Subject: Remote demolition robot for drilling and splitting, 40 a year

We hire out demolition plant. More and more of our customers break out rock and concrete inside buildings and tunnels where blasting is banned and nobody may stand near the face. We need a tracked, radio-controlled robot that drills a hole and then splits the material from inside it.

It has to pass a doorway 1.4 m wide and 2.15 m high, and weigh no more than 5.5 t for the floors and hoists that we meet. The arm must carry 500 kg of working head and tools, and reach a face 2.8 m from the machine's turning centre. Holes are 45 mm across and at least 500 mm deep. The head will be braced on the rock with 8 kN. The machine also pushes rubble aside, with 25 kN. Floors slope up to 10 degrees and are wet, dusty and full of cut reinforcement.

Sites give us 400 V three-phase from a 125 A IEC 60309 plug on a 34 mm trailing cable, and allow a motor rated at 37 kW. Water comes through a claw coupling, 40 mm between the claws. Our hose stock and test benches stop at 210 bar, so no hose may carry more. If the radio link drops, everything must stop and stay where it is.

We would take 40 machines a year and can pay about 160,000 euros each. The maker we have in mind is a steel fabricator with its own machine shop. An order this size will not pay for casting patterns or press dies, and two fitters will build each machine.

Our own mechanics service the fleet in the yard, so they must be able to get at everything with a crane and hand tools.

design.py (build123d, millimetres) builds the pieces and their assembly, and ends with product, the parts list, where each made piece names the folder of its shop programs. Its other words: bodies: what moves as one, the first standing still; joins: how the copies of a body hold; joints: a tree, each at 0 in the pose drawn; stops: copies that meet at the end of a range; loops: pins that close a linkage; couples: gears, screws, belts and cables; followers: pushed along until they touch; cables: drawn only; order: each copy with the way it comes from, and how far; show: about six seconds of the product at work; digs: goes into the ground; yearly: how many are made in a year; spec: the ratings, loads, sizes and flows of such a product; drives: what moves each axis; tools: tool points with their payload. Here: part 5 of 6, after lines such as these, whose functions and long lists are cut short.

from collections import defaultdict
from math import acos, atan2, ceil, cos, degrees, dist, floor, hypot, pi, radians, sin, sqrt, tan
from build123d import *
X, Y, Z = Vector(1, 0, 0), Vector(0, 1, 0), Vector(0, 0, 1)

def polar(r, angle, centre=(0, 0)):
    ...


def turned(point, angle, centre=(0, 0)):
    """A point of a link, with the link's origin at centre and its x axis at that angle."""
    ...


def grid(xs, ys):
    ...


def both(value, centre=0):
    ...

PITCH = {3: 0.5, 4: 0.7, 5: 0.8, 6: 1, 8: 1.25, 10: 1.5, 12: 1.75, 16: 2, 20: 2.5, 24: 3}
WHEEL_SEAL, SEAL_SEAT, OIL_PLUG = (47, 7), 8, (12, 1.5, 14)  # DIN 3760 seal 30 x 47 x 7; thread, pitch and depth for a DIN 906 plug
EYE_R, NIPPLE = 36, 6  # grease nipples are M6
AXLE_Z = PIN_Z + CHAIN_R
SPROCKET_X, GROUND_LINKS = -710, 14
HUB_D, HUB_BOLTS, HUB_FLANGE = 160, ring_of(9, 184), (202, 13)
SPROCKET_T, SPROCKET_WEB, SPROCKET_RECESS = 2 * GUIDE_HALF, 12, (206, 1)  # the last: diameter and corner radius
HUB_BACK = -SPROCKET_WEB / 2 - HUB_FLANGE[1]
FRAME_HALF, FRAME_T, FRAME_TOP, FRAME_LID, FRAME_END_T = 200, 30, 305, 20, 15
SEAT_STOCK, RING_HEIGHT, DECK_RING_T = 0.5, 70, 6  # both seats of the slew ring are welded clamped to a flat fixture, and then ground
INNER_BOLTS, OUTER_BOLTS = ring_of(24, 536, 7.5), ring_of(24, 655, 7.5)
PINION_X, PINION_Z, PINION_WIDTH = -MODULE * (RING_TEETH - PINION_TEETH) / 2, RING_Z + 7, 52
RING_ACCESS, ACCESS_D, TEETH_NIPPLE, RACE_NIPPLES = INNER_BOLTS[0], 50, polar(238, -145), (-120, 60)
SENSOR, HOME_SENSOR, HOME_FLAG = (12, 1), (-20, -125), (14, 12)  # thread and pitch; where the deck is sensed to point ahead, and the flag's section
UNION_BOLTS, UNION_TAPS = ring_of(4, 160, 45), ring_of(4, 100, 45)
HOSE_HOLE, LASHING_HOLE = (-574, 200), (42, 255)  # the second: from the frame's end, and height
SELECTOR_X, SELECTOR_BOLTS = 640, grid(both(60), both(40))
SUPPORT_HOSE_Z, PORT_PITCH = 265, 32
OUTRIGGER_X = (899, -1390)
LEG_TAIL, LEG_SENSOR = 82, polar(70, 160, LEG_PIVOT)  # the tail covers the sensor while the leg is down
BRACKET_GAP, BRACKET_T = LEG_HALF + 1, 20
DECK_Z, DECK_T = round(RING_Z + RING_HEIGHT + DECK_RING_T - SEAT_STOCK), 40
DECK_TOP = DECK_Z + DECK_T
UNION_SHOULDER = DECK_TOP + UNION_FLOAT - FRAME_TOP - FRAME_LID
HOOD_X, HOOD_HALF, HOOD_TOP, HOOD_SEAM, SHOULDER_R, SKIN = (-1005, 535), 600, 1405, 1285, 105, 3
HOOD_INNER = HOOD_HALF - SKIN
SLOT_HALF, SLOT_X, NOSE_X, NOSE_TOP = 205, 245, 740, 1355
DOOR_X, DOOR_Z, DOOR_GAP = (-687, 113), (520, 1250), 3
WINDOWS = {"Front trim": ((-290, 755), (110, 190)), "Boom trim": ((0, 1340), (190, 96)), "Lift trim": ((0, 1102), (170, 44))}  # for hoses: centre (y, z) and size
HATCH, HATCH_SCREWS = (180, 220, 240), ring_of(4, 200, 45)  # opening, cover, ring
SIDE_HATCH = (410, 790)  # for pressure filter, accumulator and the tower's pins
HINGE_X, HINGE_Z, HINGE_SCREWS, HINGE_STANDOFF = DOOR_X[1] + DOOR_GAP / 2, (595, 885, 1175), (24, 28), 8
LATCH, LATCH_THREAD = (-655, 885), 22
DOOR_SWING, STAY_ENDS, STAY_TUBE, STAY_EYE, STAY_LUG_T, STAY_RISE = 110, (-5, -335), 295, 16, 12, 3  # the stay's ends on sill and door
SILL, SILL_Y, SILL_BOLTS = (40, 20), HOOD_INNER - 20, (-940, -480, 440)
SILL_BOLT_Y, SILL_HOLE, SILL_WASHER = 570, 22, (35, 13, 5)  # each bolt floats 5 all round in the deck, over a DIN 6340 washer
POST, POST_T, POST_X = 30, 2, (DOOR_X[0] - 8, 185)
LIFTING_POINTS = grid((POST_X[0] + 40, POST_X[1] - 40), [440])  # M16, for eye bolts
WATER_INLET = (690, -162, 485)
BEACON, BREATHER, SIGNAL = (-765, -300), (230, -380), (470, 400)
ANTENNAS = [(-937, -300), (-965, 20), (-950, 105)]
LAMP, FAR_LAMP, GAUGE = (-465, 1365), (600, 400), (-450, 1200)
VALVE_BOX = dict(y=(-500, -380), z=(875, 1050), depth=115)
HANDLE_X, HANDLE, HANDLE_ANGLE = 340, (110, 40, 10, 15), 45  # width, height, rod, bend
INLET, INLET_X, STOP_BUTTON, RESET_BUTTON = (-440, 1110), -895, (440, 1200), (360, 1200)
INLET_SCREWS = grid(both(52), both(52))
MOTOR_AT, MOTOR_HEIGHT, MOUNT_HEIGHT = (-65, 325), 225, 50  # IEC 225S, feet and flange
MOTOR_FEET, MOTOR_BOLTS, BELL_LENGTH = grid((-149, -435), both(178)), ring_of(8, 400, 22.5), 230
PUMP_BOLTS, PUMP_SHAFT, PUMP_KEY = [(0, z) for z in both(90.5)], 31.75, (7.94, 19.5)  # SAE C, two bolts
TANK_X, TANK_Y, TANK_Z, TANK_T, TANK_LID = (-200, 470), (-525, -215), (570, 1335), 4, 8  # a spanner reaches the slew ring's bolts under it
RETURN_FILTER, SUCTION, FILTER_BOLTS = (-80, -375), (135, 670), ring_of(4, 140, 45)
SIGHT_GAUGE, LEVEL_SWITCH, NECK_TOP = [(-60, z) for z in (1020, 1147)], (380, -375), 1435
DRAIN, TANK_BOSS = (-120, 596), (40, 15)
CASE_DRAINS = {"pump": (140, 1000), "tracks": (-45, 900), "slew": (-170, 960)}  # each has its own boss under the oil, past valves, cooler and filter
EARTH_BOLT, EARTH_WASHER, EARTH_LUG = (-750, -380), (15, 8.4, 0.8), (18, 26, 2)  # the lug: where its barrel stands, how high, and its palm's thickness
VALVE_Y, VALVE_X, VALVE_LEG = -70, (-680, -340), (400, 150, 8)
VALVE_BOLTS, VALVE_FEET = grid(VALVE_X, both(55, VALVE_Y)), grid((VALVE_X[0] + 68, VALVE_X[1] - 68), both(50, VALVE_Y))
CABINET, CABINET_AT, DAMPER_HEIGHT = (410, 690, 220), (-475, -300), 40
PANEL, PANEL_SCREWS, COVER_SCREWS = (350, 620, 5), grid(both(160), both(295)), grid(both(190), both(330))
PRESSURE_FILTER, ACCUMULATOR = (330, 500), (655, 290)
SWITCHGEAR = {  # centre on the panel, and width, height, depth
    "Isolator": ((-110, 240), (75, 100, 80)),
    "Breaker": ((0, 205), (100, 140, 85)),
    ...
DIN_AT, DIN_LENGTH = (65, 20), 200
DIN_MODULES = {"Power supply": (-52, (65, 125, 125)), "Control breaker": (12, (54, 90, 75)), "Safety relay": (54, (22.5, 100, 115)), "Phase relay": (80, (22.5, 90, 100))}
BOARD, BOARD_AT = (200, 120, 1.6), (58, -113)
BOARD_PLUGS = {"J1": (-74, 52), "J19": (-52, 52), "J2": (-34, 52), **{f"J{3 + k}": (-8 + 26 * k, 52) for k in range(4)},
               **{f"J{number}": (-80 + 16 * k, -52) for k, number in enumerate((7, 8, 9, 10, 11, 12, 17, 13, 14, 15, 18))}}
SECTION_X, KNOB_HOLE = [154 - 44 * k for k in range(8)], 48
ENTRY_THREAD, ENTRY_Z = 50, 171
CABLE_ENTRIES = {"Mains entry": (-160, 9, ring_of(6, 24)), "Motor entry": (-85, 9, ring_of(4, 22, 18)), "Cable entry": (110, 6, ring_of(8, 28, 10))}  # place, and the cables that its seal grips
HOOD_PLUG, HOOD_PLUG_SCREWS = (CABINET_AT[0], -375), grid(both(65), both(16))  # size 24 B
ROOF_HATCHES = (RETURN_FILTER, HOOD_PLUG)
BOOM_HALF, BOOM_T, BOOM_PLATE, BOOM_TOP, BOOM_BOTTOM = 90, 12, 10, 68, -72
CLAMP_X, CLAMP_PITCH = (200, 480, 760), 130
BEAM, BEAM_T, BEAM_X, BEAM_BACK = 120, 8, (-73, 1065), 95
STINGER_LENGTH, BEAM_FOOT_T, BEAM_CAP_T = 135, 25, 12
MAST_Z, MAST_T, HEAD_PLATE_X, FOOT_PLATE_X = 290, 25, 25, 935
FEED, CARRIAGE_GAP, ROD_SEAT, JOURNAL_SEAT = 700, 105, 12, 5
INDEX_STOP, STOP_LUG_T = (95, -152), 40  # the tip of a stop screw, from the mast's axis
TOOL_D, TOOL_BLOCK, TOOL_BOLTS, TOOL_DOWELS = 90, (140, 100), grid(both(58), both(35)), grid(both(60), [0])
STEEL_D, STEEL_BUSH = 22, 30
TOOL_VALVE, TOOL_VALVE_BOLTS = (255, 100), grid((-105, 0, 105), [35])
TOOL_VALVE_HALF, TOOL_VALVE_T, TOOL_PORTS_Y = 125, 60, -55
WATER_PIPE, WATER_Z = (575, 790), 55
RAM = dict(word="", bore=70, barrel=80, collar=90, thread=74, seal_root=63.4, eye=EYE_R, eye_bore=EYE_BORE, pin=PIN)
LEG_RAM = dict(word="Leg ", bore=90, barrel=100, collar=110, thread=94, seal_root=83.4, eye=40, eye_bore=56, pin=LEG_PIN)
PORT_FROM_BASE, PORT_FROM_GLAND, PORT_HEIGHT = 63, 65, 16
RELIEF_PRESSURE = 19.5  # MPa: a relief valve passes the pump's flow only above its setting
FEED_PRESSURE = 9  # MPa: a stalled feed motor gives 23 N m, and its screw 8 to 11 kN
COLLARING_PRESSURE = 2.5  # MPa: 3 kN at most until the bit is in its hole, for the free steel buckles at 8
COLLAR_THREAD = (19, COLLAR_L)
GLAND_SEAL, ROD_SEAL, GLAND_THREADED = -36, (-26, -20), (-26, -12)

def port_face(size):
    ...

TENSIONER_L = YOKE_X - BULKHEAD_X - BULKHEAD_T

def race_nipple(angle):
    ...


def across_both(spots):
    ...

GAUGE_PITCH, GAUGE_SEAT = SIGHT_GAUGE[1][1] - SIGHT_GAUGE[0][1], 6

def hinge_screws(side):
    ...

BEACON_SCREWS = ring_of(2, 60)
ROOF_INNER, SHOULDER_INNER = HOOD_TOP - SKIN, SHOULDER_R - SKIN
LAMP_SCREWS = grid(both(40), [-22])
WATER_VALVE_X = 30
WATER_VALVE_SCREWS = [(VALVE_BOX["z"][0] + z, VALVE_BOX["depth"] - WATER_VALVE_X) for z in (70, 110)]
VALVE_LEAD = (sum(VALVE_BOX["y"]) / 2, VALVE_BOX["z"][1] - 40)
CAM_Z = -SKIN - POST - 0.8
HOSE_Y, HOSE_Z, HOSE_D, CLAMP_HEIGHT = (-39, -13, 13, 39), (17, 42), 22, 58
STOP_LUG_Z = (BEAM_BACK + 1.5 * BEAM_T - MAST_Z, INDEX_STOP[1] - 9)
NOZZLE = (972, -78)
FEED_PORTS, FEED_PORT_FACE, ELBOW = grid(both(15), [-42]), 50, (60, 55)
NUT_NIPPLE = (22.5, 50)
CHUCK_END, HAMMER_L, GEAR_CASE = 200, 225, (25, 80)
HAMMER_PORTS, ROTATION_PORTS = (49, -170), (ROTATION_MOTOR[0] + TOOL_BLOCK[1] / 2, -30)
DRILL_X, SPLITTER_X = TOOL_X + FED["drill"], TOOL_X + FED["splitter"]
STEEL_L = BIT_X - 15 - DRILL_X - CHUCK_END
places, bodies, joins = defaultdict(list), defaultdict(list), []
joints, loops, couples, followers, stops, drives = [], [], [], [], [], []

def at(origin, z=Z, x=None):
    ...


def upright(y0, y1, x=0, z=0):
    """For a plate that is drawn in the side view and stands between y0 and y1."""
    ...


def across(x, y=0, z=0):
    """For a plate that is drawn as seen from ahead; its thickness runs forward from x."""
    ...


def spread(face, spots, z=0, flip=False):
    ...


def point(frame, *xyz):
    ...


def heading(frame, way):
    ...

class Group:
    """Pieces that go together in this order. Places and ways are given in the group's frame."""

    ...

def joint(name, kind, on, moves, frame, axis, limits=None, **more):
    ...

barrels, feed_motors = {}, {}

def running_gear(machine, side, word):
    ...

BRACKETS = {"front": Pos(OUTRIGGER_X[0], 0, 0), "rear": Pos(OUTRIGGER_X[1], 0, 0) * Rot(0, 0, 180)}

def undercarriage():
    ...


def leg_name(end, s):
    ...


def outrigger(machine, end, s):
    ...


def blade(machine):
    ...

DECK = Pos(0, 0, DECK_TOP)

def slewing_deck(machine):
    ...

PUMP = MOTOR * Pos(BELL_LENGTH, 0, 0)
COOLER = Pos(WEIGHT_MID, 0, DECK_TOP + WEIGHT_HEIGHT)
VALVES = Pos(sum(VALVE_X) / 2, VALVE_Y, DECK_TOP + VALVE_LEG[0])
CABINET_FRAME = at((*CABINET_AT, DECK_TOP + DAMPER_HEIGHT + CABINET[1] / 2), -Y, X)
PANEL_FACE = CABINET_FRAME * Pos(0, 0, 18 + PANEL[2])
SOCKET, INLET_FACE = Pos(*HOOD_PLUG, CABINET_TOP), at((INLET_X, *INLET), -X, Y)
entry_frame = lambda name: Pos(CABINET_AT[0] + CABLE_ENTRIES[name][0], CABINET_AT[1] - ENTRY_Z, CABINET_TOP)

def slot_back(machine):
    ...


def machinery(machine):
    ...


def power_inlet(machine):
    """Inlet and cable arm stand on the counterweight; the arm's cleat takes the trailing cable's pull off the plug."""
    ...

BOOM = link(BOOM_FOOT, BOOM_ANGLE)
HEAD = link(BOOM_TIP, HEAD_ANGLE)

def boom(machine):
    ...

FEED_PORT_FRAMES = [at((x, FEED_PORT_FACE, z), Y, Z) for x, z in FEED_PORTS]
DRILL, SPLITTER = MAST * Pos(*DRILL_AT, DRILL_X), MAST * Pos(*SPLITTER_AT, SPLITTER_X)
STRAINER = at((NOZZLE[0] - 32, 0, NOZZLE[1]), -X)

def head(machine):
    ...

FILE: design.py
TOOL_VALVE_FRAME = HEAD * at((TOOL_VALVE[0], BEAM / 2, TOOL_VALVE[1]), Y, -X)
ROOF = Pos(0, 0, HOOD_TOP)
FRONT, REAR = across(HOOD_X[1]), across(HOOD_X[0])


def housing():
    g, panels = Group("housing", "deck"), []
    rear = g.put("Rear wall", REAR)
    for side, word in SIDES:
        wall, inner = Group(word + " wall", "deck"), side * HOOD_INNER
        panel = wall.put("Side panel" if side < 0 else "Far side panel", upright(inner, side * HOOD_HALF))
        sill = wall.put("Sill", at((0, side * SILL_Y, DECK_TOP + SILL[1] * (side > 0)), -side * Z, X), -side * Y, 50, weld=[panel])
        middle = side * (HOOD_INNER - POST / 2)
        posts = wall.put("Post", [Pos(x, middle, DECK_TOP + SILL[1]) for x in POST_X], -side * Y, 50, weld=[panel, sill])
        wall.put("Header", across(POST_X[0] + POST / 2, middle, DOOR_Z[1] + 5), -side * Y, 50, weld=[panel, *posts])
        wall.put("Hinge strip", upright(inner, inner - side * 8, HINGE_X + HINGE_SCREWS[0]), -side * Y, 50, weld=[panel])
        wall.put("Stay lug", stay_lug(side, 0), -side * Y, 50, weld=[sill])
        g.fit(wall, side * Y, 100)
        joins.append([panel, rear, "weld"])
        panels.append(panel)
    front = g.put("Front wall", across(HOOD_X[1] - SKIN), X, 50, weld=panels[:1])
    brow = g.put("Brow", across(HOOD_X[1] - SKIN), X, 50, weld=panels[1:])
    near = g.put("Near roof", at((0, 0, HOOD_TOP), -Z, X), weld=[panels[0], rear, front])
    far = g.put("Far roof", at((0, 0, HOOD_TOP), -Z, -X), weld=[panels[1], rear, brow, near])
    g.put("Roof bow", [at((x, SHOULDER_R - HOOD_HALF, ROOF_INNER - POST / 2), Y, X) for x in POST_X], -Z, 60, weld=[near, far])
    for s, others in ((-1, [near, front]), (1, [far, brow])):
        g.put("Slot cheek", upright(s * SLOT_HALF, s * (SLOT_HALF + SKIN)), -Z, 900, weld=others)
    nose = g.put("Nose", at((NOSE_X, 0, 0), -X, Z), X, 50, weld=[panels[1], brow])
    g.put("Nose lid", Pos(0, 0, NOSE_TOP - SKIN), X, 50, weld=[nose, brow])
    box = g.put("Valve box", at((HOOD_X[1] + VALVE_BOX["depth"], 0, 0), -X, Z), X, 50, weld=[front])
    g.put("Valve box lid", Pos(HOOD_X[1], 0, VALVE_BOX["z"][1] - SKIN), X, 50, weld=[box, front])
    for (side, _), roof in zip(SIDES, (near, far)):
        out = Vector(0, side * cos(radians(HANDLE_ANGLE)), sin(radians(HANDLE_ANGLE)))
        g.put("Handle", at(Vector(HANDLE_X, side * (HOOD_HALF - SHOULDER_R), HOOD_TOP - SHOULDER_R) + out * SHOULDER_R, out, X), out, 30, weld=[roof])
        points = [(x, side * y) for x, y in LIFTING_POINTS]
        g.put("Lifting boss", spread(ROOF, points, -SKIN - TANK_BOSS[1]), -Z, 30, weld=[roof])
    for hatch, sheet in [*[(Pos(*spot, ROOF_INNER), near) for spot in ROOF_HATCHES], (at((SIDE_HATCH[0], HOOD_INNER, SIDE_HATCH[1]), Y), panels[1])]:
        out = Vector(heading(hatch, Z))
        g.put("Hatch ring", hatch * Pos(0, 0, -8), -out, 60, then=[-500 * Z] * (sheet != near), weld=[sheet])
        g.put("Hatch cover", hatch, out, 30)
        g.screw("Button screw M6x10", spread(hatch, HATCH_SCREWS, SKIN))
    g.screw("Set screw M16x16", spread(ROOF, [(x, side * y) for x, y in LIFTING_POINTS for side, _ in SIDES]))
    g.earth_point(Pos(EARTH_BOLT[0], -SILL_Y, DECK_TOP + SILL[1]), then=[100 * Y, -300 * Z])
    g.put("Front trim", across(HOOD_X[1] - SKIN, *WINDOWS["Front trim"][0]), X, 15)
    g.put("Grommet", FRONT * Pos(*VALVE_LEAD, -SKIN), X, 15)
    g.put("Beacon", ROOF * Pos(*BEACON))
    g.screw("Cap screw M6x12", spread(ROOF * Pos(*BEACON), BEACON_SCREWS, -SKIN, True))
    g.put("Antenna", spread(ROOF, ANTENNAS), Z, 30)
    g.put("Signal light", ROOF * Pos(*SIGNAL), Z, 30)
    g.screw("Thin nut M16", spread(ROOF, [*ANTENNAS, SIGNAL], -SKIN, True))
    g.put("Pressure gauge", FRONT * Pos(*GAUGE), X, 30)
    g.screw("Thin nut M16", spread(FRONT, [GAUGE], -SKIN, True))
    g.put("Work lamp", FRONT * Pos(*LAMP), X, 30)
    g.screw("Bolt M8x16", spread(FRONT * Pos(*LAMP), LAMP_SCREWS, -SKIN, True))
    g.put("Work lamp", across(FAR_LAMP[0] - 50, FAR_LAMP[1], NOSE_TOP + 50), Z, 120)
    g.screw("Bolt M8x16", spread(Pos(FAR_LAMP[0] - 10, FAR_LAMP[1], NOSE_TOP - SKIN), [(0, y) for y, _ in LAMP_SCREWS], flip=True))
    seats = [(HOOD_X[1] + VALVE_BOX["depth"] - depth, VALVE_BOX["y"][0], z) for z, depth in WATER_VALVE_SCREWS]
    g.put("Water valve", at((Vector(seats[0]) + Vector(seats[1])) / 2 + Y * SKIN, Y, X), -Z, 150)
    g.screw("Bolt M8x16", [at(seat, -Y) for seat in seats])
    for piece, spot in (("Stop button", STOP_BUTTON), ("Reset button", RESET_BUTTON)):
        g.put(piece, REAR * Pos(*spot) * Rot(180, 0, 0), -X, 70)
        g.screw("Panel nut", spread(REAR, [spot], SKIN), 60)
    for side, word in SIDES:
        door(g, side, word)
    return g


def stay_end(side, on_door):
    """The top of a stay's lug; the one on the door stands clear of the sill."""
    return Pos(STAY_ENDS[on_door], side * SILL_Y, DECK_TOP + SILL[1] + STAY_LUG_T + STAY_RISE * on_door)


def stay_lug(side, on_door):
    return stay_end(side, on_door) * Pos(0, 0, -STAY_LUG_T) * Rot(0, 0, 90 + 90 * side * on_door)


def door_stay(hood, side, door_body):
    """It ratchets out as the door opens, and holds it until its release is pressed."""
    tube, rod, ends = door_body + " stay", door_body + " stay rod", [stay_end(side, k) * Rot(0, 0, 180) for k in (0, 1)]
    pair = hood.unit([("Stay tube", ends[0], tube), ("Stay rod", ends[1], rod)], -side * Y, 100, then=[-300 * Z])
    for end, owner in zip(ends, ("deck", door_body)):
        hood.screw("Shoulder screw", [end], body=owner, then=[-side * 100 * Y, -300 * Z])
    anchor, lug_ = [(x - HINGE_X, HOOD_HALF + HINGE_STANDOFF - SILL_Y) for x in STAY_ENDS]
    joint(tube, "hinge", "deck", tube, ends[0], Z)
    joint(rod, "slide", tube, rod, ends[0] * Pos(STAY_TUBE, 0, 10), X, (0, round(dist(anchor, turned(lug_, DOOR_SWING)) - dist(anchor, lug_), 3)), holds_by=pair)
    loops.append({"between": [rod, door_body], "at": list(ends[1].position), "axis": list(Z)})
    return pair


def door(hood, side, word):
    body, out = word + " door", side * Y
    g = Group(body, body)
    panel = g.put("Door", upright(side * HOOD_INNER, side * HOOD_HALF))
    g.put("Hinge strip", upright(side * HOOD_INNER, side * (HOOD_INNER - 8), HINGE_X - HINGE_SCREWS[0]), -out, 30, weld=[panel])
    g.put("Stay lug", stay_lug(side, 1), -out, 30, weld=[panel])
    latch = at((LATCH[0], side * HOOD_HALF, LATCH[1]), out, X)
    grip = g.unit([("Latch body", latch), ("Latch handle", latch, word + " latch")], out, 60)
    g.screw("Panel nut", spread(latch, [(0, 0)], -SKIN, True), 50)
    hood.fit(g, out, 100)
    hood.put("Latch cam", latch * Pos(0, 0, CAM_Z - 4), -out, 40, word + " latch", then=[-500 * Z])
    hood.screw("Cap screw M5x8", spread(latch, [(0, 0)], CAM_Z - 4, True), 30, word + " latch", then=[-500 * Z])
    axis = side * (HOOD_HALF + HINGE_STANDOFF)
    for z in HINGE_Z:
        knuckle = at((HINGE_X, axis, z), -side * Z, X)
        hood.unit([("Hinge fixed leaf", knuckle), ("Hinge moving leaf", knuckle, body)], out, 30)
    for leaf, owner in ((1, "deck"), (-1, body)):
        hood.screw("Button screw M6x12", [at((x, side * (HOOD_HALF + 3), z), out) for x, z in hinge_screws(leaf)], body=owner)
    joint(word + " latch", "hinge", body, word + " latch", latch, Z, (0, 90), holds_by=grip)
    joint(body, "hinge", "deck", body, Pos(HINGE_X, axis, HINGE_Z[1]), -side * Z, (0, DOOR_SWING), after={word + " latch": 90}, holds_by=door_stay(hood, side, body))


SIDES = ((-1, "near"), (1, "far"))
machine = Group("machine", "frame")
machine.fit(undercarriage())
for side_, word_ in SIDES:
    running_gear(machine, side_, word_)
for end_, side_ in grid(BRACKETS, (-1, 1)):
    outrigger(machine, end_, side_)
blade(machine)
slewing_deck(machine)
machine.body = "deck"
slot_back(machine)
boom(machine)
machinery(machine)
power_inlet(machine)
head(machine)
machine.fit(housing(), Z, 1100)
sill_seats = spread(Pos(0, 0, DECK_Z), grid(SILL_BOLTS, both(SILL_BOLT_Y)), flip=True)
machine.put("Sill washer", sill_seats, -Z, 20)
machine.screw("Bolt M12x60", [seat * Pos(0, 0, SILL_WASHER[2]) for seat in sill_seats])
machine.put("Breather", Pos(*BREATHER, NECK_TOP))


# What the pieces are made of, or bought as

S235, S355, C45, CRMO, WEAR = "mild steel S235", "structural steel S355", "steel C45", "alloy steel 42CrMo4", "wear steel 450 HB"
IRON, BRONZE = "cast iron", "phosphor bronze"
ORANGE, GREY, GREEN, RED, BLACK = "#e03a10 paint", "#4a5868 paint", "#16ae68 paint", "#d0281c paint", "#26282c paint"
STEEL, ZINC, CHROME, BRONZE_LOOK, RUBBER = "steel", "zinc steel", "chrome", "bronze", "black rubber"
TRAVEL_DRIVE = "travel drive: hydraulic motor with planetary gearbox 45:1, spring brake and case drain, 2300 N m"
SLEW_DRIVE = "slew drive: hydraulic motor with planetary gearbox 20:1, spring brake and case drain, 1600 N m"
SLEW_RING = "four-point ball slewing bearing, 700 outside, 80 inner teeth of module 6"
UNION = "hydraulic rotary union, seven ways (six at 21 MPa and a case drain), with slip ring"
MAIN_MOTOR = "induction motor IEC 225S B35, 400 V 37 kW, 1480 rpm, with thermistors"
MAIN_PUMP = "load-sensing axial piston pump, 75 cm3, 21 MPa, SAE C"
INDEX_ACTUATOR = "helical hydraulic rotary actuator with holding valve, 1000 N m"
FEED_MOTOR = "orbital hydraulic motor, 20 cm3, 30 N m, 400 rpm"
TOOL_VALVE_BLOCK = (f"proportional valve block, five sections, CAN, 24 V 3 A, 21 MPa; each feed section has a pressure reducing and relieving cartridge, sealed at {FEED_PRESSURE} MPa, "
                    f"and the drill's has a switched stage of {COLLARING_PRESSURE} MPa for collaring")
LEAD_SCREW = "lead screw Tr28x5 with machined ends and bronze flange nut"
BEARING = "double-row angular contact ball bearing 3204"
ROCK_DRILL = "light hydraulic drifter for 22 mm steel and holes to 45, 425 long: hammer of 60 J at 50 Hz with accumulator; 80 cm3 orbital rotation motor, 200 N m, 300 rpm"
ROCK_SPLITTER = "hydraulic splitting cylinder with 2.5:1 intensifier, wedge and sprung feathers, for 45 mm holes"
ISOLATOR = "isolator switch with detent and long knob, 400 V 100 A"
HINGE, LATCH_UNIT = "stainless butt hinge 90 x 76", "quarter-turn latch with handle and detent"
DOOR_STAY = "telescopic door stay with ratchet lock and release, 330 to 525"
HOOD_CONNECTOR = "heavy-duty connector 24 B, IP65, with 24 contacts and three coaxial ones"


def thread(d, start, end, pitch=None, male=False, frame=Location()):
    return {"male": male, "d": d, "pitch": pitch or PITCH[d], "from": point(frame, 0, 0, start), "to": point(frame, 0, 0, end)}


def tapped_at(d, spots, start, end, frame=Location()):
    return [thread(d, start, end, frame=place) for place in spread(frame, spots)]


def made(name, material, finish, **more):
    return {name: {"folder": name.lower().replace(" ", "_"), "material": material, "finish": finish, **more}}


def bought(what, finish, kg, threads=(), material="steel", **more):
    return {"bought": what, "finish": finish, "material": material, "grams": 1000 * kg, **({"threads": threads} if threads else {}), **more}


STUD = [thread(16, 0, -18, male=True)]
TOOL_THREADS = tapped_at(10, TOOL_BOLTS, 0, 22) + tapped_at(10, TOOL_BOLTS, CARRIAGE_GAP, CARRIAGE_GAP - 22)
STANDARDS = {"Bolt": "ISO4017", "Cap screw": "ISO4762", "Button screw": "ISO7380", "Set screw": "ISO4026"}
PIECES = {
    **made("Belly plate", S355, GREY),
    **made("Frame side", S355, GREY),
    **made("Bracket web", S355, GREY),
    **made("Bulkhead", S355, GREY),
    **made("Frame end", S355, GREY),
    **made("Drive plate", S355, GREY),
    **made("Leg web", S355, GREY),
    **made("Pad sole", S355, GREY),
    **made("Pad rim", S355, GREY),
    **made("Blade end", S355, GREY),
    **made("Yoke guide", S355, GREY),
    **made("Frame top", S355, GREY),
    **made("Cross tube", S355, GREY),
    **made("Pedestal", S355, GREY),
    **made("Pedestal flange", S355, GREY),
    **made("Bracket plate", S355, GREY),
    **made("Bracket back", S355, GREY, threads=[thread(SENSOR[0], 0, BRACKET_T, SENSOR[1], frame=Pos(*spot)) for spot in across_both([LEG_SENSOR])]),
    **made("Home flag", S355, GREY),
    **made("Cylinder lug", S355, GREY),
    **made("Pivot lug", S355, GREY),
    **made("Near track frame", S235, GREY),
    **made("Far track frame", S235, GREY),
    **made("Roller rail", S355, GREY),
    **made("Motor bracket", S355, GREY),
    **made("Roller post", S355, GREY),
    **made("Yoke bridge", S355, GREY),
    **made("Yoke arm", S355, GREY),
    **made("Idler", C45, GREY),
    **made("Roller", C45, GREY),
    **made("Idler axle", C45, STEEL),
    **made("Roller axle", C45, STEEL),
    **made("Top axle", C45, GREY),
    **made("Sprocket", C45, GREY),
    **made("Leg side", S355, GREY),
    **made("Leg tube", S355, GREY),
    **made("Pad ear", S355, GREY),
    **made("Pad pin", CRMO, GREY),
    **made("Blade back", S235, GREY),
    **made("Mouldboard", S355, GREY),
    **made("Cutting edge", WEAR, GREY),
    **made("Blade arm", S355, GREY),
    **made("Blade brace", S355, GREY),
    **made("Guard post", S355, GREY),
    **made("Rod guard", S235, GREY),
    **made("Clevis pin", CRMO, GREY),
    **made("Outrigger pin", CRMO, ZINC),
    **made("Anchor pin", CRMO, ZINC),
    **made("Belly pin", CRMO, ORANGE),
    **made("Tower pin", CRMO, ORANGE),
    **made("Foot pin", CRMO, ORANGE),
    **made("Tip pin", CRMO, GREEN),
    **made("Keeper", S355, ZINC),
    **made("Big keeper", S355, ZINC),
    **made("Twin keeper", S355, GREY),
    **made("Eye bush", BRONZE, BRONZE_LOOK),
    **made("Leg eye bush", BRONZE, BRONZE_LOOK),
    **made("Leg bush", BRONZE, BRONZE_LOOK),
    **made("Roller bush", BRONZE, BRONZE_LOOK),
    **made("Foot bush", BRONZE, BRONZE_LOOK),
    **made("Tip bush", BRONZE, BRONZE_LOOK),
    **made("Screw bush", BRONZE, BRONZE_LOOK),
    **made("Steel bush", BRONZE, BRONZE_LOOK),
    **made("Guide bush", BRONZE, BRONZE_LOOK),
    **made("Bracket boss", S355, GREY),
    **made("Leg boss", S355, GREY),
    **made("Belly boss", S355, ORANGE),
    **made("Tower boss", S355, ORANGE),
    **made("Foot boss", S355, ORANGE),
    **made("Tip boss", S355, ORANGE),
    **made("Lift barrel", S355, GREY),
    **made("Lift rod", S355, CHROME),
    **made("Tilt barrel", S355, GREY),
    **made("Tilt rod", S355, CHROME),
    **made("Blade barrel", S355, GREY),
    **made("Blade rod", S355, CHROME),
    **made("Leg barrel", S355, GREY),
    **made("Leg rod", S355, CHROME),
    **made("Cylinder base", S355, GREY),
    **made("Cylinder eye", S355, GREY),
    **made("Gland collar", S355, GREY, threads=[thread(RAM["thread"], *COLLAR_THREAD, pitch=2)]),
    **made("Gland", IRON, GREY, threads=[thread(RAM["thread"], *GLAND_THREADED, pitch=2, male=True)]),
    **made("Piston", IRON, "cast iron"),
    **made("Leg cylinder base", S355, GREY),
    **made("Leg cylinder eye", S355, GREY),
    **made("Leg gland collar", S355, GREY, threads=[thread(LEG_RAM["thread"], *COLLAR_THREAD, pitch=2)]),
    **made("Leg gland", IRON, GREY, threads=[thread(LEG_RAM["thread"], *GLAND_THREADED, pitch=2, male=True)]),
    **made("Leg piston", IRON, "cast iron"),
    **made("Deck", S355, ORANGE, threads=[thread(SENSOR[0], 0, DECK_T, SENSOR[1], frame=Pos(*HOME_SENSOR))]),
    **made("Deck ring", S355, ORANGE),
    **made("Tower side", S355, ORANGE),
    **made("Tower front", S355, ORANGE),
    **made("Tower back", S355, ORANGE),
    **made("Water bracket", S355, ORANGE),
    **made("Torque arm", S355, ZINC),
    **made("Pinion", CRMO, STEEL),
    **made("Pinion plate", S355, ZINC),
    **made("Counterweight", S235, GREY),
    **made("Inlet bracket", S235, GREY),
    **made("Cable arm", S355, ORANGE),
    **made("Cable arm foot", S355, ORANGE),
    **made("Tank floor", S235, GREY),
    **made("Tank outer wall", S235, GREY),
    **made("Gauge pad", S235, GREY),
    **made("Tank inner wall", S235, GREY),
    **made("Tank baffle", S235, GREY),
    **made("Tank lid", S235, GREY),
    **made("Tank foot", S235, GREY),
    **made("Filter pad", S235, GREY),
    **made("Tank boss", S235, GREY),
    **made("Filler neck", S235, ZINC),
    **made("Valve leg", S235, GREY),
    **made("Mounting panel", S235, ZINC),
    **made("Controller board", "FR4", "green"),
    **made("Side panel", S235, ORANGE),
    **made("Far side panel", S235, ORANGE),
    **made("Door", S235, ORANGE),
    **made("Rear wall", S235, ORANGE),
    **made("Front wall", S235, ORANGE),
    **made("Brow", S235, ORANGE),
    **made("Slot back", S235, ORANGE),
    **made("Slot cheek", S235, ORANGE),
    **made("Nose lid", S235, ORANGE),
    **made("Valve box lid", S235, ORANGE),
    **made("Near roof", S235, ORANGE),
    **made("Far roof", S235, ORANGE),
    **made("Nose", S235, ORANGE),
    **made("Valve box", S235, ORANGE),
    **made("Hatch ring", S235, ORANGE),
    **made("Hatch cover", S235, ORANGE),
    **made("Hinge strip", S235, ORANGE),
    **made("Stay lug", S235, ORANGE),
    **made("Lifting boss", S235, ORANGE, folder="tank_boss"),
    **made("Sill", S235, ORANGE),
    **made("Post", S235, ORANGE),
    **made("Header", S235, ORANGE),
    **made("Roof bow", S235, ORANGE),
    **made("Handle", S235, ORANGE),
    **made("Latch cam", S235, ZINC),
    **made("Near boom side", S355, ORANGE),
    **made("Far boom side", S355, ORANGE),
    **made("Boom top", S355, ORANGE),
    **made("Boom bottom", S355, ORANGE),
    **made("Boom end", S355, ORANGE),
    **made("Foot tube", S355, ORANGE),
    **made("Beam", S355, GREEN),
    **made("Beam cap", S355, GREEN),
    **made("Beam foot", S355, GREEN, threads=[thread(24, 0, BEAM_FOOT_T)]),
    **made("Stinger", CRMO, GREEN, threads=[thread(24, -28, -5, male=True)]),
    **made("Head lug", S355, GREEN),
    **made("Tip tube", S355, GREEN),
    **made("Tilt lug", S355, GREEN),
    **made("Index bracket", S355, GREEN),
    **made("Foot bracket", S355, GREEN),
    **made("Stop lug", S355, GREEN, threads=[thread(16, *STOP_LUG_Z, frame=at((INDEX_STOP[0], 0, STOP_LUG_T / 2), Y))]),
    **made("Mast bush", BRONZE, BRONZE_LOOK),
    **made("Mast journal", C45, GREEN),
    **made("Pipe stay", S355, GREEN),
    **made("Water pipe", "stainless steel 304", GREEN),
    **made("Spray cheek", S355, RED),
    **made("Head plate", S355, GREEN),
    **made("Foot plate", S355, GREEN),
    **made("Guide rod", CRMO, CHROME),
    **made("Carriage post", S355, GREEN),
    **made("Slot post", S355, ORANGE, folder="carriage_post"),
    **made("Mast stay", S355, GREEN),
    **made("Drill upper plate", S355, GREEN),
    **made("Drill lower plate", S355, GREEN),
    **made("Splitter upper plate", S355, GREEN),
    **made("Splitter lower plate", S355, GREEN),
    **made("Lantern", S355, ZINC),
    **made("Coupling", C45, STEEL),
    **made("Tie tube", S235, GREEN),
    **made("Steel guide", S355, GREEN),
    "Track": bought("steel track chain with triple-grouser shoes, 300 x 90 x 38 links, 46 between the links", GREY, 132),
    "Travel motor": bought(TRAVEL_DRIVE, GREY, 24),
    "Travel hub": bought(TRAVEL_DRIVE, GREY, 18, tapped_at(10, HUB_BOLTS, -SPROCKET_WEB / 2, HUB_BACK)),
    "Tensioner": bought("track adjuster: grease cylinder with two recoil springs, 42 kN preload", GREY, 15, [thread(20, 0, -50, male=True), thread(16, TENSIONER_L, TENSIONER_L + 22, male=True)]),
    "Wheel seal": bought("cassette shaft seal with dust lip, 30x47x7", RUBBER, 0.012, material="rubber NBR"),
    "Oil plug": bought("sealing plug DIN 906 M12x1.5", ZINC, 0.007, [thread(OIL_PLUG[0], 0, -10, pitch=OIL_PLUG[1], male=True)]),
    "Sensor": bought("inductive proximity switch M12x1, 24 V, two wires, 4 mm range", "brass", 0.04, [thread(SENSOR[0], 0, 55, pitch=SENSOR[1], male=True)]),
    "Sensor nut": bought("lock nut M12x1", "brass", 0.004, [thread(SENSOR[0], 0, 4, pitch=SENSOR[1])]),
    "Circlip": bought("circlip DIN 471 50x2", "blackened steel", 0.011, material="spring steel", flexible=True),
    "Port": bought("weld-on saddle port G1/4, for 80 tube", GREY, 0.04, [thread(13.2, port_face(RAM), port_face(RAM) - 12, pitch=1.337)], material=S355),
    "Leg port": bought("weld-on saddle port G1/4, for 100 tube", GREY, 0.04, [thread(13.2, port_face(LEG_RAM), port_face(LEG_RAM) - 12, pitch=1.337)], material=S355),
    "Holding valve": bought("double load-holding valve, 21 MPa, G1/4 stud", ZINC, 1.3, [thread(13.2, 0, -10, pitch=1.337, male=True)]),
    "Seal ring": {"bought": "ORING 63x4", "material": "rubber NBR"},
    "Leg seal ring": {"bought": "ORING 83x4", "material": "rubber NBR"},
    "Piston seal": bought("polyurethane piston seal with NBR energiser 70x59x4.2, 40 MPa", "blue plastic", 0.006, material="TPU"),
    "Leg piston seal": bought("polyurethane piston seal with NBR energiser 90x79x4.2, 40 MPa", "blue plastic", 0.008, material="TPU"),
    "Guide ring": bought("guide strip 5.5x1.5, cut for a 70 bore", "black plastic", 0.003, material="POM", flexible=True),
    "Leg guide ring": bought("guide strip 5.5x1.5, cut for a 90 bore", "black plastic", 0.004, material="POM", flexible=True),
    "Core ring": {"bought": "ORING 39x2", "material": "rubber NBR"},
    "Grease nipple": bought("grease nipple DIN 71412 A M6x1", ZINC, 0.002, [thread(NIPPLE, 0, -5.5, male=True)]),
    "Rod seal": bought("polyurethane rod seal 40x48x6", "blue plastic", 0.004, material="TPU"),
    "Wiper": bought("rod wiper 40x48x4/7", RUBBER, 0.003, material="rubber NBR"),
    "Selector valve": bought("five-way selector manifold, CAN with four sensor inputs, 24 V 1 A, 21 MPa", BLACK, 14, tapped_at(10, SELECTOR_BOLTS, 0, -22)),
    "Union stem": bought(UNION, BLACK, 14),
    "Union housing": bought(UNION, BLACK, 8, tapped_at(8, UNION_TAPS, UNION_SHOULDER, UNION_SHOULDER - 20)),
    "Slew ring inner": bought(SLEW_RING, STEEL, 38),
    "Slew ring outer": bought(SLEW_RING, STEEL, 47, tapped_at(16, OUTER_BOLTS, RING_HEIGHT, 10) + [thread(NIPPLE, 0, -10, frame=Location(race_nipple(a))) for a in RACE_NIPPLES]),
    "Slew dowel": {"bought": "ISO2338 12x40"},
    "Access plug": bought("blanking plug 50", RUBBER, 0.04, material="rubber NBR"),
    "Eye bolt": bought("lifting eye bolt DIN 580 M20", ZINC, 0.45, [thread(20, 0, -30, male=True)]),

    "Cable cleat": bought("cable cleat for a 34 mm trailing cable", "black plastic", 0.2, material="PA6-GF30"),
    "Water coupling": bought("bulkhead claw coupling with hose tail, M22x1.5", "brass", 0.25, [thread(LATCH_THREAD, 0, -22, pitch=1.5, male=True)], material="brass CW617N"),
    "Slew gearbox": bought(SLEW_DRIVE, BLACK, 38),
    "Slew shaft": bought(SLEW_DRIVE, STEEL, 3, [thread(12, PINION_Z - DECK_TOP + 1, PINION_Z - DECK_TOP + 32)]),
    "Motor": bought(MAIN_MOTOR, "#2f5d8a paint", 225),
    "Motor shaft": bought(MAIN_MOTOR, STEEL, 80),
    "Jaw coupling": bought("jaw coupling size 65, bores 60 and 31.75, 625 N m", STEEL, 9),
    "Bell housing": bought("bell housing, IEC 225 to SAE C", "aluminium", 12, tapped_at(16, PUMP_BOLTS, BELL_LENGTH, BELL_LENGTH - 30, across(0)) + tapped_at(16, MOTOR_BOLTS, 0, 20, across(0)), material="aluminium A356"),
    "Pump": bought(MAIN_PUMP, BLACK, 40),
    "Pump shaft": bought(MAIN_PUMP, STEEL, 5.5),
    "Motor mount": bought("anti-vibration mount 75x50, M16 stud and insert", RUBBER, 0.6, [thread(16, 0, -24, male=True), thread(16, MOUNT_HEIGHT, MOUNT_HEIGHT - 25.6)]),
    "Damper": bought("anti-vibration mount 40x40, M10 stud and insert", RUBBER, 0.12, [thread(10, 0, -15, male=True), thread(10, DAMPER_HEIGHT, DAMPER_HEIGHT - 16)]),
    "Suction filter": bought("in-tank suction filter with self-closing valve, 160 L/min", "aluminium", 3),
    "Return filter": bought("in-tank return filter, 160 L/min, with blockage switch", "aluminium", 3.5),
    "Breather": bought("filler breather, M36x2", RED, 0.6, [thread(36, 0, -16, pitch=2, male=True)]),
    "Sight gauge": bought("oil level gauge, 127 between bolts", "clear", 0.15, material="PC"),
    "Hollow bolt": bought("hollow bolt M12 with seals, for the oil level gauge", ZINC, 0.03, [thread(12, -GAUGE_SEAT, -25, male=True)]),
    "Drain plug": bought("drain plug M16 with bonded seal", ZINC, 0.06, [thread(16, 0, -16, male=True)]),
    "Level switch": bought("oil level and temperature switch, M20: float reed and 80 C thermostat in series, dry gold contacts for 5 V 1 mA, two wires", ZINC, 0.4, [thread(20, 0, -12, male=True)]),
    "Valve bank": bought(f"proportional valve bank, eight sections, CAN, 24 V 3 A, 21 MPa, with pressure sensor and relief valve set at {RELIEF_PRESSURE} MPa", BLACK, 48, tapped_at(10, [(x - sum(VALVE_X) / 2, y - VALVE_Y) for x, y in VALVE_BOLTS], 0, 16)),
    "Oil cooler": bought("air-blast oil cooler 12 kW with fan 24 V 120 W", BLACK, 22),
    "Pressure filter": bought("pressure filter, 21 MPa, 120 L/min, M16 stud", BLACK, 9, [thread(16, 0, -24, male=True)]),
    "Accumulator": bought("diaphragm accumulator 2.8 L, 21 MPa, M16 stud", BLACK, 9, [thread(16, 0, -24, male=True)]),
    "Cabinet": bought("steel enclosure IP65, 410 x 690 x 220", "light grey paint", 16, tapped_at(6, PANEL_SCREWS, 18, 4) + tapped_at(6, COVER_SCREWS, CABINET[2], CABINET[2] - 8)
                      + tapped_at(4, HOOD_PLUG_SCREWS, 0, -8, CABINET_FRAME.inverse() * SOCKET)),
    **{name: bought(f"cable gland M50x1.5, IP68, with a seal for {len(spots)} cables of {d} mm", "black plastic", 0.1, [thread(ENTRY_THREAD, 0, -12, pitch=1.5, male=True)], material="PA6 V0")
       for name, (_, d, spots) in CABLE_ENTRIES.items()},
    "Entry nut": bought("lock nut M50x1.5", "black plastic", 0.01, [thread(ENTRY_THREAD, 0, 7, pitch=1.5)], material="PA6 V0"),
    "Hood socket": bought(HOOD_CONNECTOR, "grey paint", 0.3, material="aluminium A380"),
    "Hood plug": bought(HOOD_CONNECTOR, "grey paint", 0.4, material="aluminium A380"),
    "Knob grommet": bought("grommet 48", RUBBER, 0.01, material="rubber EPDM"),
    "Front trim": bought("edge trim for 3 mm sheet", RUBBER, 0.03, material="rubber EPDM"),
    "Boom trim": bought("edge trim for 3 mm sheet", RUBBER, 0.03, material="rubber EPDM"),
    "Lift trim": bought("edge trim for 3 mm sheet", RUBBER, 0.03, material="rubber EPDM"),
    "Grommet": bought("grommet 16", RUBBER, 0.002, material="rubber EPDM"),
    "Cabinet cover": bought("enclosure cover IP65, 410 x 690", "light grey paint", 4.4),
    "Breaker": bought("earth-leakage circuit breaker with fuse function, 400 V 100 A", "grey plastic", 1.8, material="PC V0"),
    "Contactor": bought("contactor 400 V 80 A, coil 24 V, with mirror contact and overload relay", "grey plastic", 2.4, material="PC V0"),
    "Soft starter": bought("soft starter with bypass, 400 V 70 A, control 24 V", "grey plastic", 1.8, material="PC V0"),
    "Receiver": bought("radio receiver with two stop relays, a start relay and CAN output, 24 V 5 W", "grey plastic", 0.8, material="PC V0"),
    "Isolator": bought(ISOLATOR, "grey plastic", 0.7, material="PC V0"),
    "Isolator knob": bought(ISOLATOR, "#c0281e plastic", 0.15, material="PC V0"),
    "Earth bar": bought("earth terminal block, six ways, 25 mm2", "brass", 0.3, material="brass C360"),
    "Earth lug": bought("earth ring lug, angled, 16 mm2, M8", "copper", 0.012, material="copper"),
    "Earth washer": bought("serrated lock washer DIN 6798 A 8.4", ZINC, 0.001),
    "DIN rail": bought("DIN rail 35x7.5, 200 long", ZINC, 0.07),
    "Power supply": bought("DIN rail power supply, 400 V to 24 V 20 A", "grey plastic", 1.3, material="PC V0"),
    "Control breaker": bought("miniature circuit breaker, three poles, 400 V 6 A", "grey plastic", 0.35, material="PC V0"),
    "Safety relay": bought("two-channel safety relay with monitored reset, 24 V, three contacts of 8 A", "yellow plastic", 0.2, material="PC V0"),
    "Phase relay": bought("phase sequence relay, 400 V", "grey plastic", 0.15, material="PC V0"),
    "Standoff": bought("hexagon spacer M3x12, male and female", "brass", 0.003, [thread(3, 0, -6, male=True), thread(3, 12, 4)], material="brass C360"),
    "Hinge fixed leaf": bought(HINGE, "stainless steel", 0.12),
    "Hinge moving leaf": bought(HINGE, "stainless steel", 0.09),
    "Stay tube": bought(DOOR_STAY, ZINC, 0.25),
    "Stay rod": bought(DOOR_STAY, ZINC, 0.2),
    "Shoulder screw": bought("shoulder screw 10x16, M8", ZINC, 0.025, [thread(8, 0, -10, male=True)]),
    "Latch body": bought(LATCH_UNIT, CHROME, 0.06, [thread(LATCH_THREAD, 0, -20, pitch=1.5, male=True)]),
    "Latch handle": bought(LATCH_UNIT, CHROME, 0.14, [thread(5, CAM_Z - 3.8, CAM_Z + 10)]),
    "Panel nut": bought("panel nut M22x1.5", ZINC, 0.01, [thread(LATCH_THREAD, 0, 5, pitch=1.5)]),
    "Work lamp": bought("LED work lamp 24 V 36 W", "#9a9aa8 paint", 1.1, tapped_at(8, LAMP_SCREWS, 0, 16) + tapped_at(8, [(y, 40) for y, _ in LAMP_SCREWS], 50, 34, at((0, 0, 0), -Y, X))),
    "Beacon": bought("flashing beacon 24 V 10 W", "#d8281c plastic", 0.5, tapped_at(6, BEACON_SCREWS, 0, 14), material="PC"),
    "Antenna": bought("glass-fibre antenna, 500 long, M16 stud", "#d5d2d0 plastic", 0.35, STUD),
    "Signal light": bought("signal light on a stalk, 24 V 3 W", "#e8d8d4 plastic", 0.25, STUD),
    "Pressure gauge": bought("panel pressure gauge, 0 to 40 MPa, with self-sealing test coupling", "#6a6470 paint", 0.4, STUD),
    "Water valve": bought("solenoid water valve 24 V 10 W", "brass", 0.8, tapped_at(8, grid([0], both(20)), 0, 16)),
    "Power inlet": bought("panel inlet IEC 60309, 400 V 125 A, five poles, with terminal shroud", "#c0281e plastic", 1.4, tapped_at(6, INLET_SCREWS, 0, 10), material="PA6 V0"),
    "Stop button": bought("emergency stop button, two contacts, 24 V", "#c0281e plastic", 0.08, [thread(LATCH_THREAD, 0, -20, pitch=1.5, male=True)], material="PA6 V0"),
    "Reset button": bought("reset push button, one contact, 24 V", "#2a5fb8 plastic", 0.05, [thread(LATCH_THREAD, 0, -20, pitch=1.5, male=True)], material="PA6 V0"),
    "Hose clamp": bought("hose clamp for eight 22 mm hoses", "black plastic", 0.2, material="PA6-GF30"),
    "Water tee": bought("hose tee with drain cap, M20x1.5", "brass", 0.2, [thread(20, 0, 14, pitch=1.5)], material="brass CW617N"),
    "Ball valve": bought("ball valve, M20x1.5", RED, 0.35, [thread(20, -14, 0, pitch=1.5)]),
    "Spray bar": bought("dust spray head with two nozzles", RED, 0.4, [thread(16, 30, 8), thread(16, -30, -8), thread(16, -32, -18, pitch=1.5, frame=across(0))]),
    "Water strainer": bought("in-line water strainer, M16x1.5", "#4a2028 paint", 0.8, [thread(16, 0, -12, pitch=1.5, male=True)]),
    "Tool valve": bought(TOOL_VALVE_BLOCK, BLACK, 12),
    "Index actuator": bought(INDEX_ACTUATOR, GREEN, 12),
    "Index shaft": bought(INDEX_ACTUATOR, STEEL, 3),
    "Feed motor": bought(FEED_MOTOR, GREEN, 3, [thread(13.2, 0, -12, pitch=1.337, frame=port) for port in FEED_PORT_FRAMES]),
    "Hose elbow": bought("swept 90 degree hose end with swivel stud, G1/4", GREEN, 0.1, [thread(13.2, 0, -10, pitch=1.337, male=True)]),
    "Feed motor shaft": bought(FEED_MOTOR, STEEL, 0.4),
    "Feed screw": bought(LEAD_SCREW, STEEL, 4.2),
    "Feed nut": bought(LEAD_SCREW, GREEN, 1, [thread(NIPPLE, 0, -8, frame=at((0, -NUT_NIPPLE[0], NUT_NIPPLE[1]), -Y))], material=BRONZE),
    "Bearing outer": bought(BEARING, STEEL, 0.11),
    "Bearing inner": bought(BEARING, STEEL, 0.05),
    "Cross pin": {"bought": "ISO2338 8x36"},
    "Tool dowel": {"bought": "ISO2338 8x36"},
    "Buffer": bought("rubber buffer 25x15, M8 stud", RUBBER, 0.02, [thread(8, 0, -18, male=True)], material="rubber NBR"),
    "Drill head": bought(ROCK_DRILL, GREEN, 32, TOOL_THREADS),
    "Drill chuck": bought(ROCK_DRILL, STEEL, 1.2, [thread(STEEL_D, CHUCK_END, CHUCK_END - 60, pitch=2.5)]),
    "Drill steel": bought("hollow drill steel 22, threaded at both ends", "#5f7f6c paint", 2.5, [thread(STEEL_D, 0, -60, pitch=2.5, male=True), thread(STEEL_D, STEEL_L - 45, STEEL_L, pitch=2.5, male=True)]),
    "Drill bit": bought("carbide button bit 45", GREEN, 0.4, [thread(STEEL_D, -60, -15, pitch=2.5)]),
    "Splitter": bought(ROCK_SPLITTER, GREEN, 30, TOOL_THREADS),
    "Wedge": bought(ROCK_SPLITTER, GREEN, 4.4),
    "Feather": bought(ROCK_SPLITTER, GREEN, 1.5),
    "Sill washer": bought("heavy washer DIN 6340, 13x35x5", ZINC, 0.033),
    "Tie rod": {"bought": "ROD M10x290"},
    "Nut M10": {"bought": "ISO7040 M10"},
    "Nut M20": {"bought": "ISO4032 M20"},
    "Thin nut M16": {"bought": "ISO4035 M16"},
    **{name: {"bought": f"{STANDARDS[kind]} {size}"} for name in places for kind, _, size in [name.rpartition(" ")] if kind in STANDARDS},
}


# Hoses and cables


def mouth(body, frame, spot, way):
    """Where a line leaves a port or terminal, and its way out."""
    return body, Vector(point(frame, *spot)), Vector(heading(frame, Vector(way))).normalized()


def via(body, *spots, frame=Location()):
    return [(body, Vector(point(frame, *spot))) for spot in spots]


def line(d, start, *corners, end, lead=None, hangs=0, finish=RUBBER):
    """From one mouth round the corners to another, bent at four diameters; the last so many corners hang in free curves."""
    lead = lead or 3.5 * d
    way = [start[:2], (start[0], start[1] + start[2] * lead), *corners, (end[0], end[1] + end[2] * lead), end[:2]]
    way = [way[0], *(b for a, b, c in zip(way, way[1:], way[2:]) if (b[1] - a[1]).get_angle(c[1] - b[1]) > 2), way[-1]]
    through = [start]
    for k in range(1, len(way) - 1):
        body, here = way[k]
        before, after = here - way[k - 1][1], way[k + 1][1] - here
        wanted = 1000 if k >= len(way) - 1 - hangs else 4 * d * tan(radians(before.get_angle(after)) / 2)
        reach = min(wanted, before.length / (1 + (k > 1)), after.length / (1 + (k < len(way) - 2)))
        for spot, run in ((here - before.normalized() * reach, before), (here + after.normalized() * reach, after)):
            if reach > 0.5 and min((spot - through[-1][1]).length, (spot - end[1]).length) > d / 2:
                through.append((body, spot, run.normalized()))
    through.append((*end[:2], -end[2]))
    cables.append({"d": d, "finish": finish, "through": [[body, list(spot), list(run)] for body, spot, run in through]})


WORLD, SELECTOR, EARTH = Location(), Pos(SELECTOR_X, 0, FRAME_TOP), "#7aa820 plastic"
deck = lambda *spots: via("deck", *spots)
under = lambda *spots: via("frame", *spots)
on_boom = lambda *spots: via("boom", *spots, frame=BOOM)
on_head = lambda *spots, body="head": via(body, *spots, frame=HEAD)
section = lambda k, side: mouth("deck", VALVES, (SECTION_X[k], side * 20, 130), Z)
section_x = lambda k: VALVES.position.X + SECTION_X[k]
rod_port = lambda name: mouth(name + " barrel", barrels[name][0], (barrels[name][2] + 6, 0, barrels[name][1][1]), -Z)
holding_valve = lambda name, spot, way: mouth(name + " barrel", barrels[name][0] * at((barrels[name][2], 0, PORT_FROM_BASE), X, Z), spot, way)
tool_port = lambda x, z=TOOL_VALVE_T / 2: mouth("head", TOOL_VALVE_FRAME, (x, TOOL_PORTS_Y, z), -Y)
union_port = lambda body, r, angle, z: mouth(body, Rot(0, 0, angle), (r, 0, z), X)


def along_boom(column, row):
    """Through the window behind the boom's foot, and the clamps on its back."""
    y, z = HOSE_Y[column], HOSE_Z[row]
    return deck((170, y, 1305 + z), (390, y, 1335 + z)) + on_boom((CLAMP_X[0] - 70, y, BOOM_TOP + z), (CLAMP_X[-1] + 90, y, BOOM_TOP + z))


def to_boom(k, column, row):
    side = 1 - 2 * row
    return section(k, side), *deck((section_x(k), VALVE_Y + 20 * side, 1305 + HOSE_Z[row]), (-170, HOSE_Y[column], 1305 + HOSE_Z[row])), *along_boom(column, row)


def oil_supply():
    line(50, mouth("deck", WORLD, (SUCTION[0], TANK_Y[1] + 70, SUCTION[1]), Y), *deck((SUCTION[0], MOTOR_AT[1], 570)), end=mouth("deck", PUMP, (245, 0, -70), -Z), lead=150, hangs=3)
    filter_port = lambda angle: mouth("deck", DECK * Pos(*PRESSURE_FILTER) * Rot(0, 0, angle), (48, 0, 45), X)
    line(28, mouth("deck", PUMP, (280, 45, -42), X), *deck((570, 500, 560)), end=filter_port(0), lead=100)
    line(16, filter_port(-45), end=mouth("deck", DECK * Pos(*ACCUMULATOR), (-35, 0, 40), -X))
    line(28, filter_port(180), *deck((187, 500, 1230), (187, 130, 1230), (-120, 130, 1230)), end=mouth("deck", VALVES, (195, 15, 115), Z), lead=95)
    line(28, mouth("deck", VALVES, (-195, 0, 115), Z), *deck((-705, 230, 1130)), end=mouth("deck", COOLER, (-15, 230, 145), X), lead=100)
    line(28, mouth("deck", COOLER, (-15, -225, 265), X), *deck((-820, -225, 1250), (-700, -225, 1355), (-400, -225, 1355), (-270, -375, 1365)), end=mouth("deck", Pos(*RETURN_FILTER, TANK_Z[1]), (-80, 0, 30), -X), lead=30)
    line(10, mouth("deck", VALVES, (210, 25, 70), X), *deck((-240, 60, 1090), (100, 60, 1090), (170, 325, 1090)), end=mouth("deck", PUMP, (150, 0, 125), Z), lead=60)  # load sensing
    line(6, mouth("deck", VALVES, (210, -25, 70), X), *deck((-250, -190, 1365), (150, -190, 1365), (200, -260, 1365), (485, -260, 1365), (485, -260, 1200), (485, -450, 1200)), end=mouth("deck", FRONT, (*GAUGE, -18), -Z))


def drive_hoses():
    for side in (-1, 1):
        line(16, section(0, side), *deck((-130, -130 - 20 * side, 1100), (-130, -200 + 20 * side, 900)), end=mouth("deck", DECK * Pos(PINION_X, 0, 0), (side * 16, -75, 285), -Y))
        for k, middle in ((1, -100), (2, 100), (3, 0)):
            angle, top = middle + 25 * side, 1100 + 22 * k
            line(16, section(k, side), *deck((section_x(k), VALVE_Y + 20 * side, top), (*polar(95, angle), top)), end=union_port("deck", 39, angle, DECK_TOP + 35))
        for out in (-1, 1):
            z, high = HOSE_HOLE[1] + side * PORT_PITCH / 2, 250 + 12 * side
            line(16, union_port("frame", 48, 180 - out * (55 + 18 * side), high), *under((-200, out * 105, high), (-430, out * 105, high), (HOSE_HOLE[0], out * 105, z), (HOSE_HOLE[0], out * 270, z)),
                 end=mouth("frame", Pos(SPROCKET_X, out * 270, z), (sqrt(72 ** 2 - (z - AXLE_Z) ** 2), 0, 0), X), lead=28)
        line(16, union_port("frame", 48, 22 * side, 255), end=mouth("frame", SELECTOR, (-80, 19 * side, -50), -X))


def case_drains():
    """Leakage and the brakes' oil run freely to the tank; both travel motors share the union's seventh way."""
    boss = {name: mouth("deck", WORLD, (x, TANK_Y[1] + TANK_BOSS[1], z), Y) for name, (x, z) in CASE_DRAINS.items()}
    x, z = CASE_DRAINS["pump"]
    line(18, mouth("deck", PUMP, (70, 0, 70), Z), *deck((PUMP.position.X + 70, MOTOR_AT[1], z), (x, 200, z)), end=boss["pump"])
    line(12, mouth("deck", DECK, (PINION_X, 0, 340), Z), *deck((PINION_X, 0, CASE_DRAINS["slew"][1])), end=boss["slew"])
    x, z = CASE_DRAINS["tracks"]
    line(16, union_port("deck", 39, -100, DECK_TOP + 35), *deck((*polar(95, -100), z - 60)), end=boss["tracks"])
    for out in (-1, 1):
        x, z = HOSE_HOLE[0] - 21, HOSE_HOLE[1]
        line(12, union_port("frame", 48, 180 - 12 * out, 240), *under((-200, out * 50, 240), (-450, out * 50, 240), (x, out * 50, z), (x, out * 310, z)),
             end=mouth("frame", Pos(SPROCKET_X, out * 310, z), (sqrt(72 ** 2 - (z - AXLE_Z) ** 2), 0, 0), X))


def support_hoses():
    """They lie inside the frame and its brackets, where no rubble falls, and slide there as the legs swing; their loops beside the front legs are left out"""
    for row in (-1, 1):
        z = SUPPORT_HOSE_Z + row * PORT_PITCH / 2
        for (end_, bracket), s in grid(BRACKETS.items(), (-1, 1)):
            port = holding_valve(leg_name(end_, s), (-20, 17 * row, 31), -X)
            x = point(bracket.inverse(), *port[1])[0]
            if end_ == "front":
                run = [mouth("frame", SELECTOR, (80, PORT_PITCH * s, z - FRAME_TOP), X)]
            else:
                y = -s * (139 + 7 * row)
                run = [mouth("frame", SELECTOR, (-80, -56 * s, z - FRAME_TOP), -X), *under((400, y, 288), (-1050, y, 288), (-1220, -PORT_PITCH * s, z))]
            line(12, *run, *via("frame", (x - 25, PORT_PITCH * s, z), (x, 108 * s, z + 5), frame=bracket), end=port, lead=40)
        port = holding_valve("blade", (60, 17 * row, 31), X)
        x, y = OUTRIGGER_X[0] - 15 * row, 2.4 * port[1].Y
        line(12, mouth("frame", SELECTOR, (80, 0, z - FRAME_TOP), X), *under((x, 0, z), (x, y, 410), (1060, y, 410)), *via("blade barrel", (1190, y, 440), (1255, y / 2, 405)), end=port, hangs=3, lead=55)


def boom_hoses():
    for side in (-1, 1):
        y, (_, z) = 62 * side, WINDOWS["Lift trim"][0]
        line(14, section(4, side), *deck((section_x(4), VALVE_Y + 20 * side, 1195), (0, y, 1195), (200, y, z), (400, y, z)), *on_boom((150, y, -100), (560, y, -95), (640, y, -290)),
             end=holding_valve("lift", (60, -17 * side, 31), X))
    for name in barrels:
        line(12, holding_valve(name, (60, 0, 6), X), end=rod_port(name), lead=15, finish=GREY)  # steel pipe
    for row in (0, 1):
        up = 22 * row
        line(16, *to_boom(5, 1, row), *on_boom((1000, -15, 110 + up / 2), (1150 + up, -120, 120), (1250 + up, -128, -60), (1325 + up, -115, -215), (1330 + up, -100, -340), (1220, -70 + up, -385), (1070, -60 + up, -440)),
             end=holding_valve("tilt", (2 + 36 * row, 0, 42), Z), hangs=8, lead=90)
        line(22, *to_boom(6, 0, row), *on_boom((985 + up / 2, -110, 140 + up), (1070 + up, -140, 10), (1120 + up, -135, -150), (1175 + up, -135, -325), (1305 + up / 2, -135, -475 + up)),
             *on_head((490 - up, -150, -65), (440 - up, -235, 105), (395 - up, -330, 295), (370 - up, -345, 440), (190, -320, 520 - up)), *on_head((-70 + up, -300, 500 - up), body="splitter carriage"),
             end=mouth("splitter carriage", SPLITTER, (0, 19 - 38 * row, -132), -Z), hangs=13, lead=90 - up)
        line(22, *to_boom(7, 3, row), *on_boom((905 - up / 2, 39, 200), (965 - up, 39, 330), (1120 - up, 50, 505 + up / 2), (1335, 70, 545 + up), (1530, 90, 440 + up)),
             *on_head((-260, 130, 110 + up), (-75, 160, 20 + up), (30, 150, 15 + 1.5 * up)), end=mouth("head", TOOL_VALVE_FRAME, (TOOL_VALVE_HALF, 40 * row - 35, 35), (2, -1, 1)), hangs=8, lead=50)


def head_hoses():
    feed_port = lambda tool, k: mouth("mast", feed_motors[tool] * FEED_PORT_FRAMES[k], (ELBOW[1], 0, ELBOW[0]), X)
    under_beam = lambda x: on_head((x, -85, 110), (x, -85, -10))
    line(13, feed_port("splitter", 0), *on_head((50, -290, 420), (270, -288, 440), (395, -295, 350), (525, -300, 400), (720, -300, 340), (775, -280, 165), body="mast"),
         *on_head((610, -92, 135), (500, -80, 205), (420, -80, 150)), *under_beam(310), end=tool_port(-100, 45), hangs=13, lead=30)
    line(13, feed_port("splitter", 1), *on_head((30, -305, 440), (250, -280, 520), (390, -290, 575), (455, -290, 465), (410, -375, 340), body="mast"),
         *on_head((300, -290, 150)), *under_beam(290)[1:], end=tool_port(-100, 15), hangs=9, lead=30)
    for k in (0, 1):
        line(13, feed_port("drill", k), *on_head((20, 300, 360 - 40 * k), (120, 310 + 20 * k, 200), body="mast"), *on_head((173, 230 + 20 * k, -20 - 20 * k)), end=tool_port(82, 45 - 30 * k), hangs=5, lead=35 + 15 * k)
        for d, x, (face, along), out in ((22, -62 + 40 * k, HAMMER_PORTS, 400), (16, 16 + 34 * k, ROTATION_PORTS, 345)):
            port, lane = mouth("drill carriage", DRILL, (face, 20 - 40 * k, along), X), TOOL_VALVE[0] - x
            line(d, port, *on_head((DRILL_X + along + 90, out, 500 - 40 * k), body="drill carriage"), *on_head((lane + 300, out + 10, 420), (lane + 200, 350, 250), body="mast"),
                 *on_head((lane + 60, 250, -40)), end=tool_port(x), hangs=6)
        line(10, mouth("head", HEAD, (-145 + 30 * k, 0, MAST_Z - 55), -Z), *on_head((-145 + 30 * k, 0, 140), (-110, 105, 70 + 12 * k), (40, 112, -30 + 12 * k)), end=tool_port(110, 45 - 30 * k), hangs=2, lead=60)


def water_hoses():
    valve = Pos(HOOD_X[1] + WATER_VALVE_X, VALVE_BOX["y"][0] + SKIN + 25, VALVE_BOX["z"][0] + 55)
    line(14, mouth("deck", across(*WATER_INLET), (0, 0, -40), -Z), *deck((565, -300, 500), (560, -460, 520), (560, -470, 670), (560, -560, 700), (600, -520, 800)), end=mouth("deck", valve, (-10, 0, 0), -Z), hangs=6)
    line(12, mouth("deck", valve, (10, 0, 0), -Z), *deck((670, -400, 750), (590, -300, 680), (500, -290, 700), (500, -240, 1352), (200, -240, 1352), (60, -150, 1345), (60, HOSE_Y[2], 1322)), *along_boom(2, 0),
         *on_boom((1080, 100, 135), (1230, 135, 30), (1300, 130, -200)), *on_head((400, 120, -120), (500, 30, -30), (610, 0, -78)), end=mouth("head", HEAD * STRAINER, (0, 0, 210), Z), hangs=7)
    line(12, mouth("head", HEAD, (WATER_PIPE[0] - 18, 24, WATER_Z), Y), *on_head((560, 330, 20)), *on_head((720, 330, 400), body="mast"), *on_head((300, 315, 490), body="drill carriage"),
         end=mouth("drill carriage", DRILL, (ROTATION_PORTS[0], 0, sum(GEAR_CASE) / 2), X), hangs=5)  # flushing
    line(12, mouth("head", HEAD, (WATER_PIPE[1] + 90, 0, WATER_Z), X), end=mouth("head", HEAD, (NOZZLE[0], 0, NOZZLE[1] + 18), Z))


def terminal(name, pole=0, row=0):
    """A screw terminal on the front of a unit in the cabinet; row 1 is the upper one."""
    if name in SWITCHGEAR:
        (x, y), (width, height, depth) = SWITCHGEAR[name]
        return mouth("deck", PANEL_FACE, (x + pole * width / 3, y + row * (height / 2 - 11), 0.7 * depth - 8), Z)
    if name in DIN_MODULES:
        x, (width, height, depth) = DIN_MODULES[name]
        return mouth("deck", PANEL_FACE, (DIN_AT[0] + x + pole * width / 4, DIN_AT[1] + row * (height / 2 - 18), depth), Z)
    x, y = BOARD_PLUGS[name]
    return mouth("deck", PANEL_FACE, (BOARD_AT[0] + x, BOARD_AT[1] + y, 12 + BOARD[2]), Z)


def to_front(end_, depth):
    return "deck", Vector(end_[1].X, PANEL_FACE.position.Y - depth, end_[1].Z)


def strap(d, start, end_, finish=RUBBER):
    """A wire from one terminal to another, across the front of the panel."""
    line(d, start, to_front(start, 165), to_front(end_, 165), end=end_, lead=5, finish=finish)


def leaves(start, entry, hole, top, out=0):
    """From a terminal up through its own hole in one of the cabinet's glands; out: so much further from the panel, to pass a deep unit."""
    x, y, _ = point(entry_frame(entry), *CABLE_ENTRIES[entry][2][hole], 0)
    return start, to_front(start, 150 + out), *deck(*[(x, y - out, 1110)] * (out > 0), (x, y, 1180), (x, y, top))
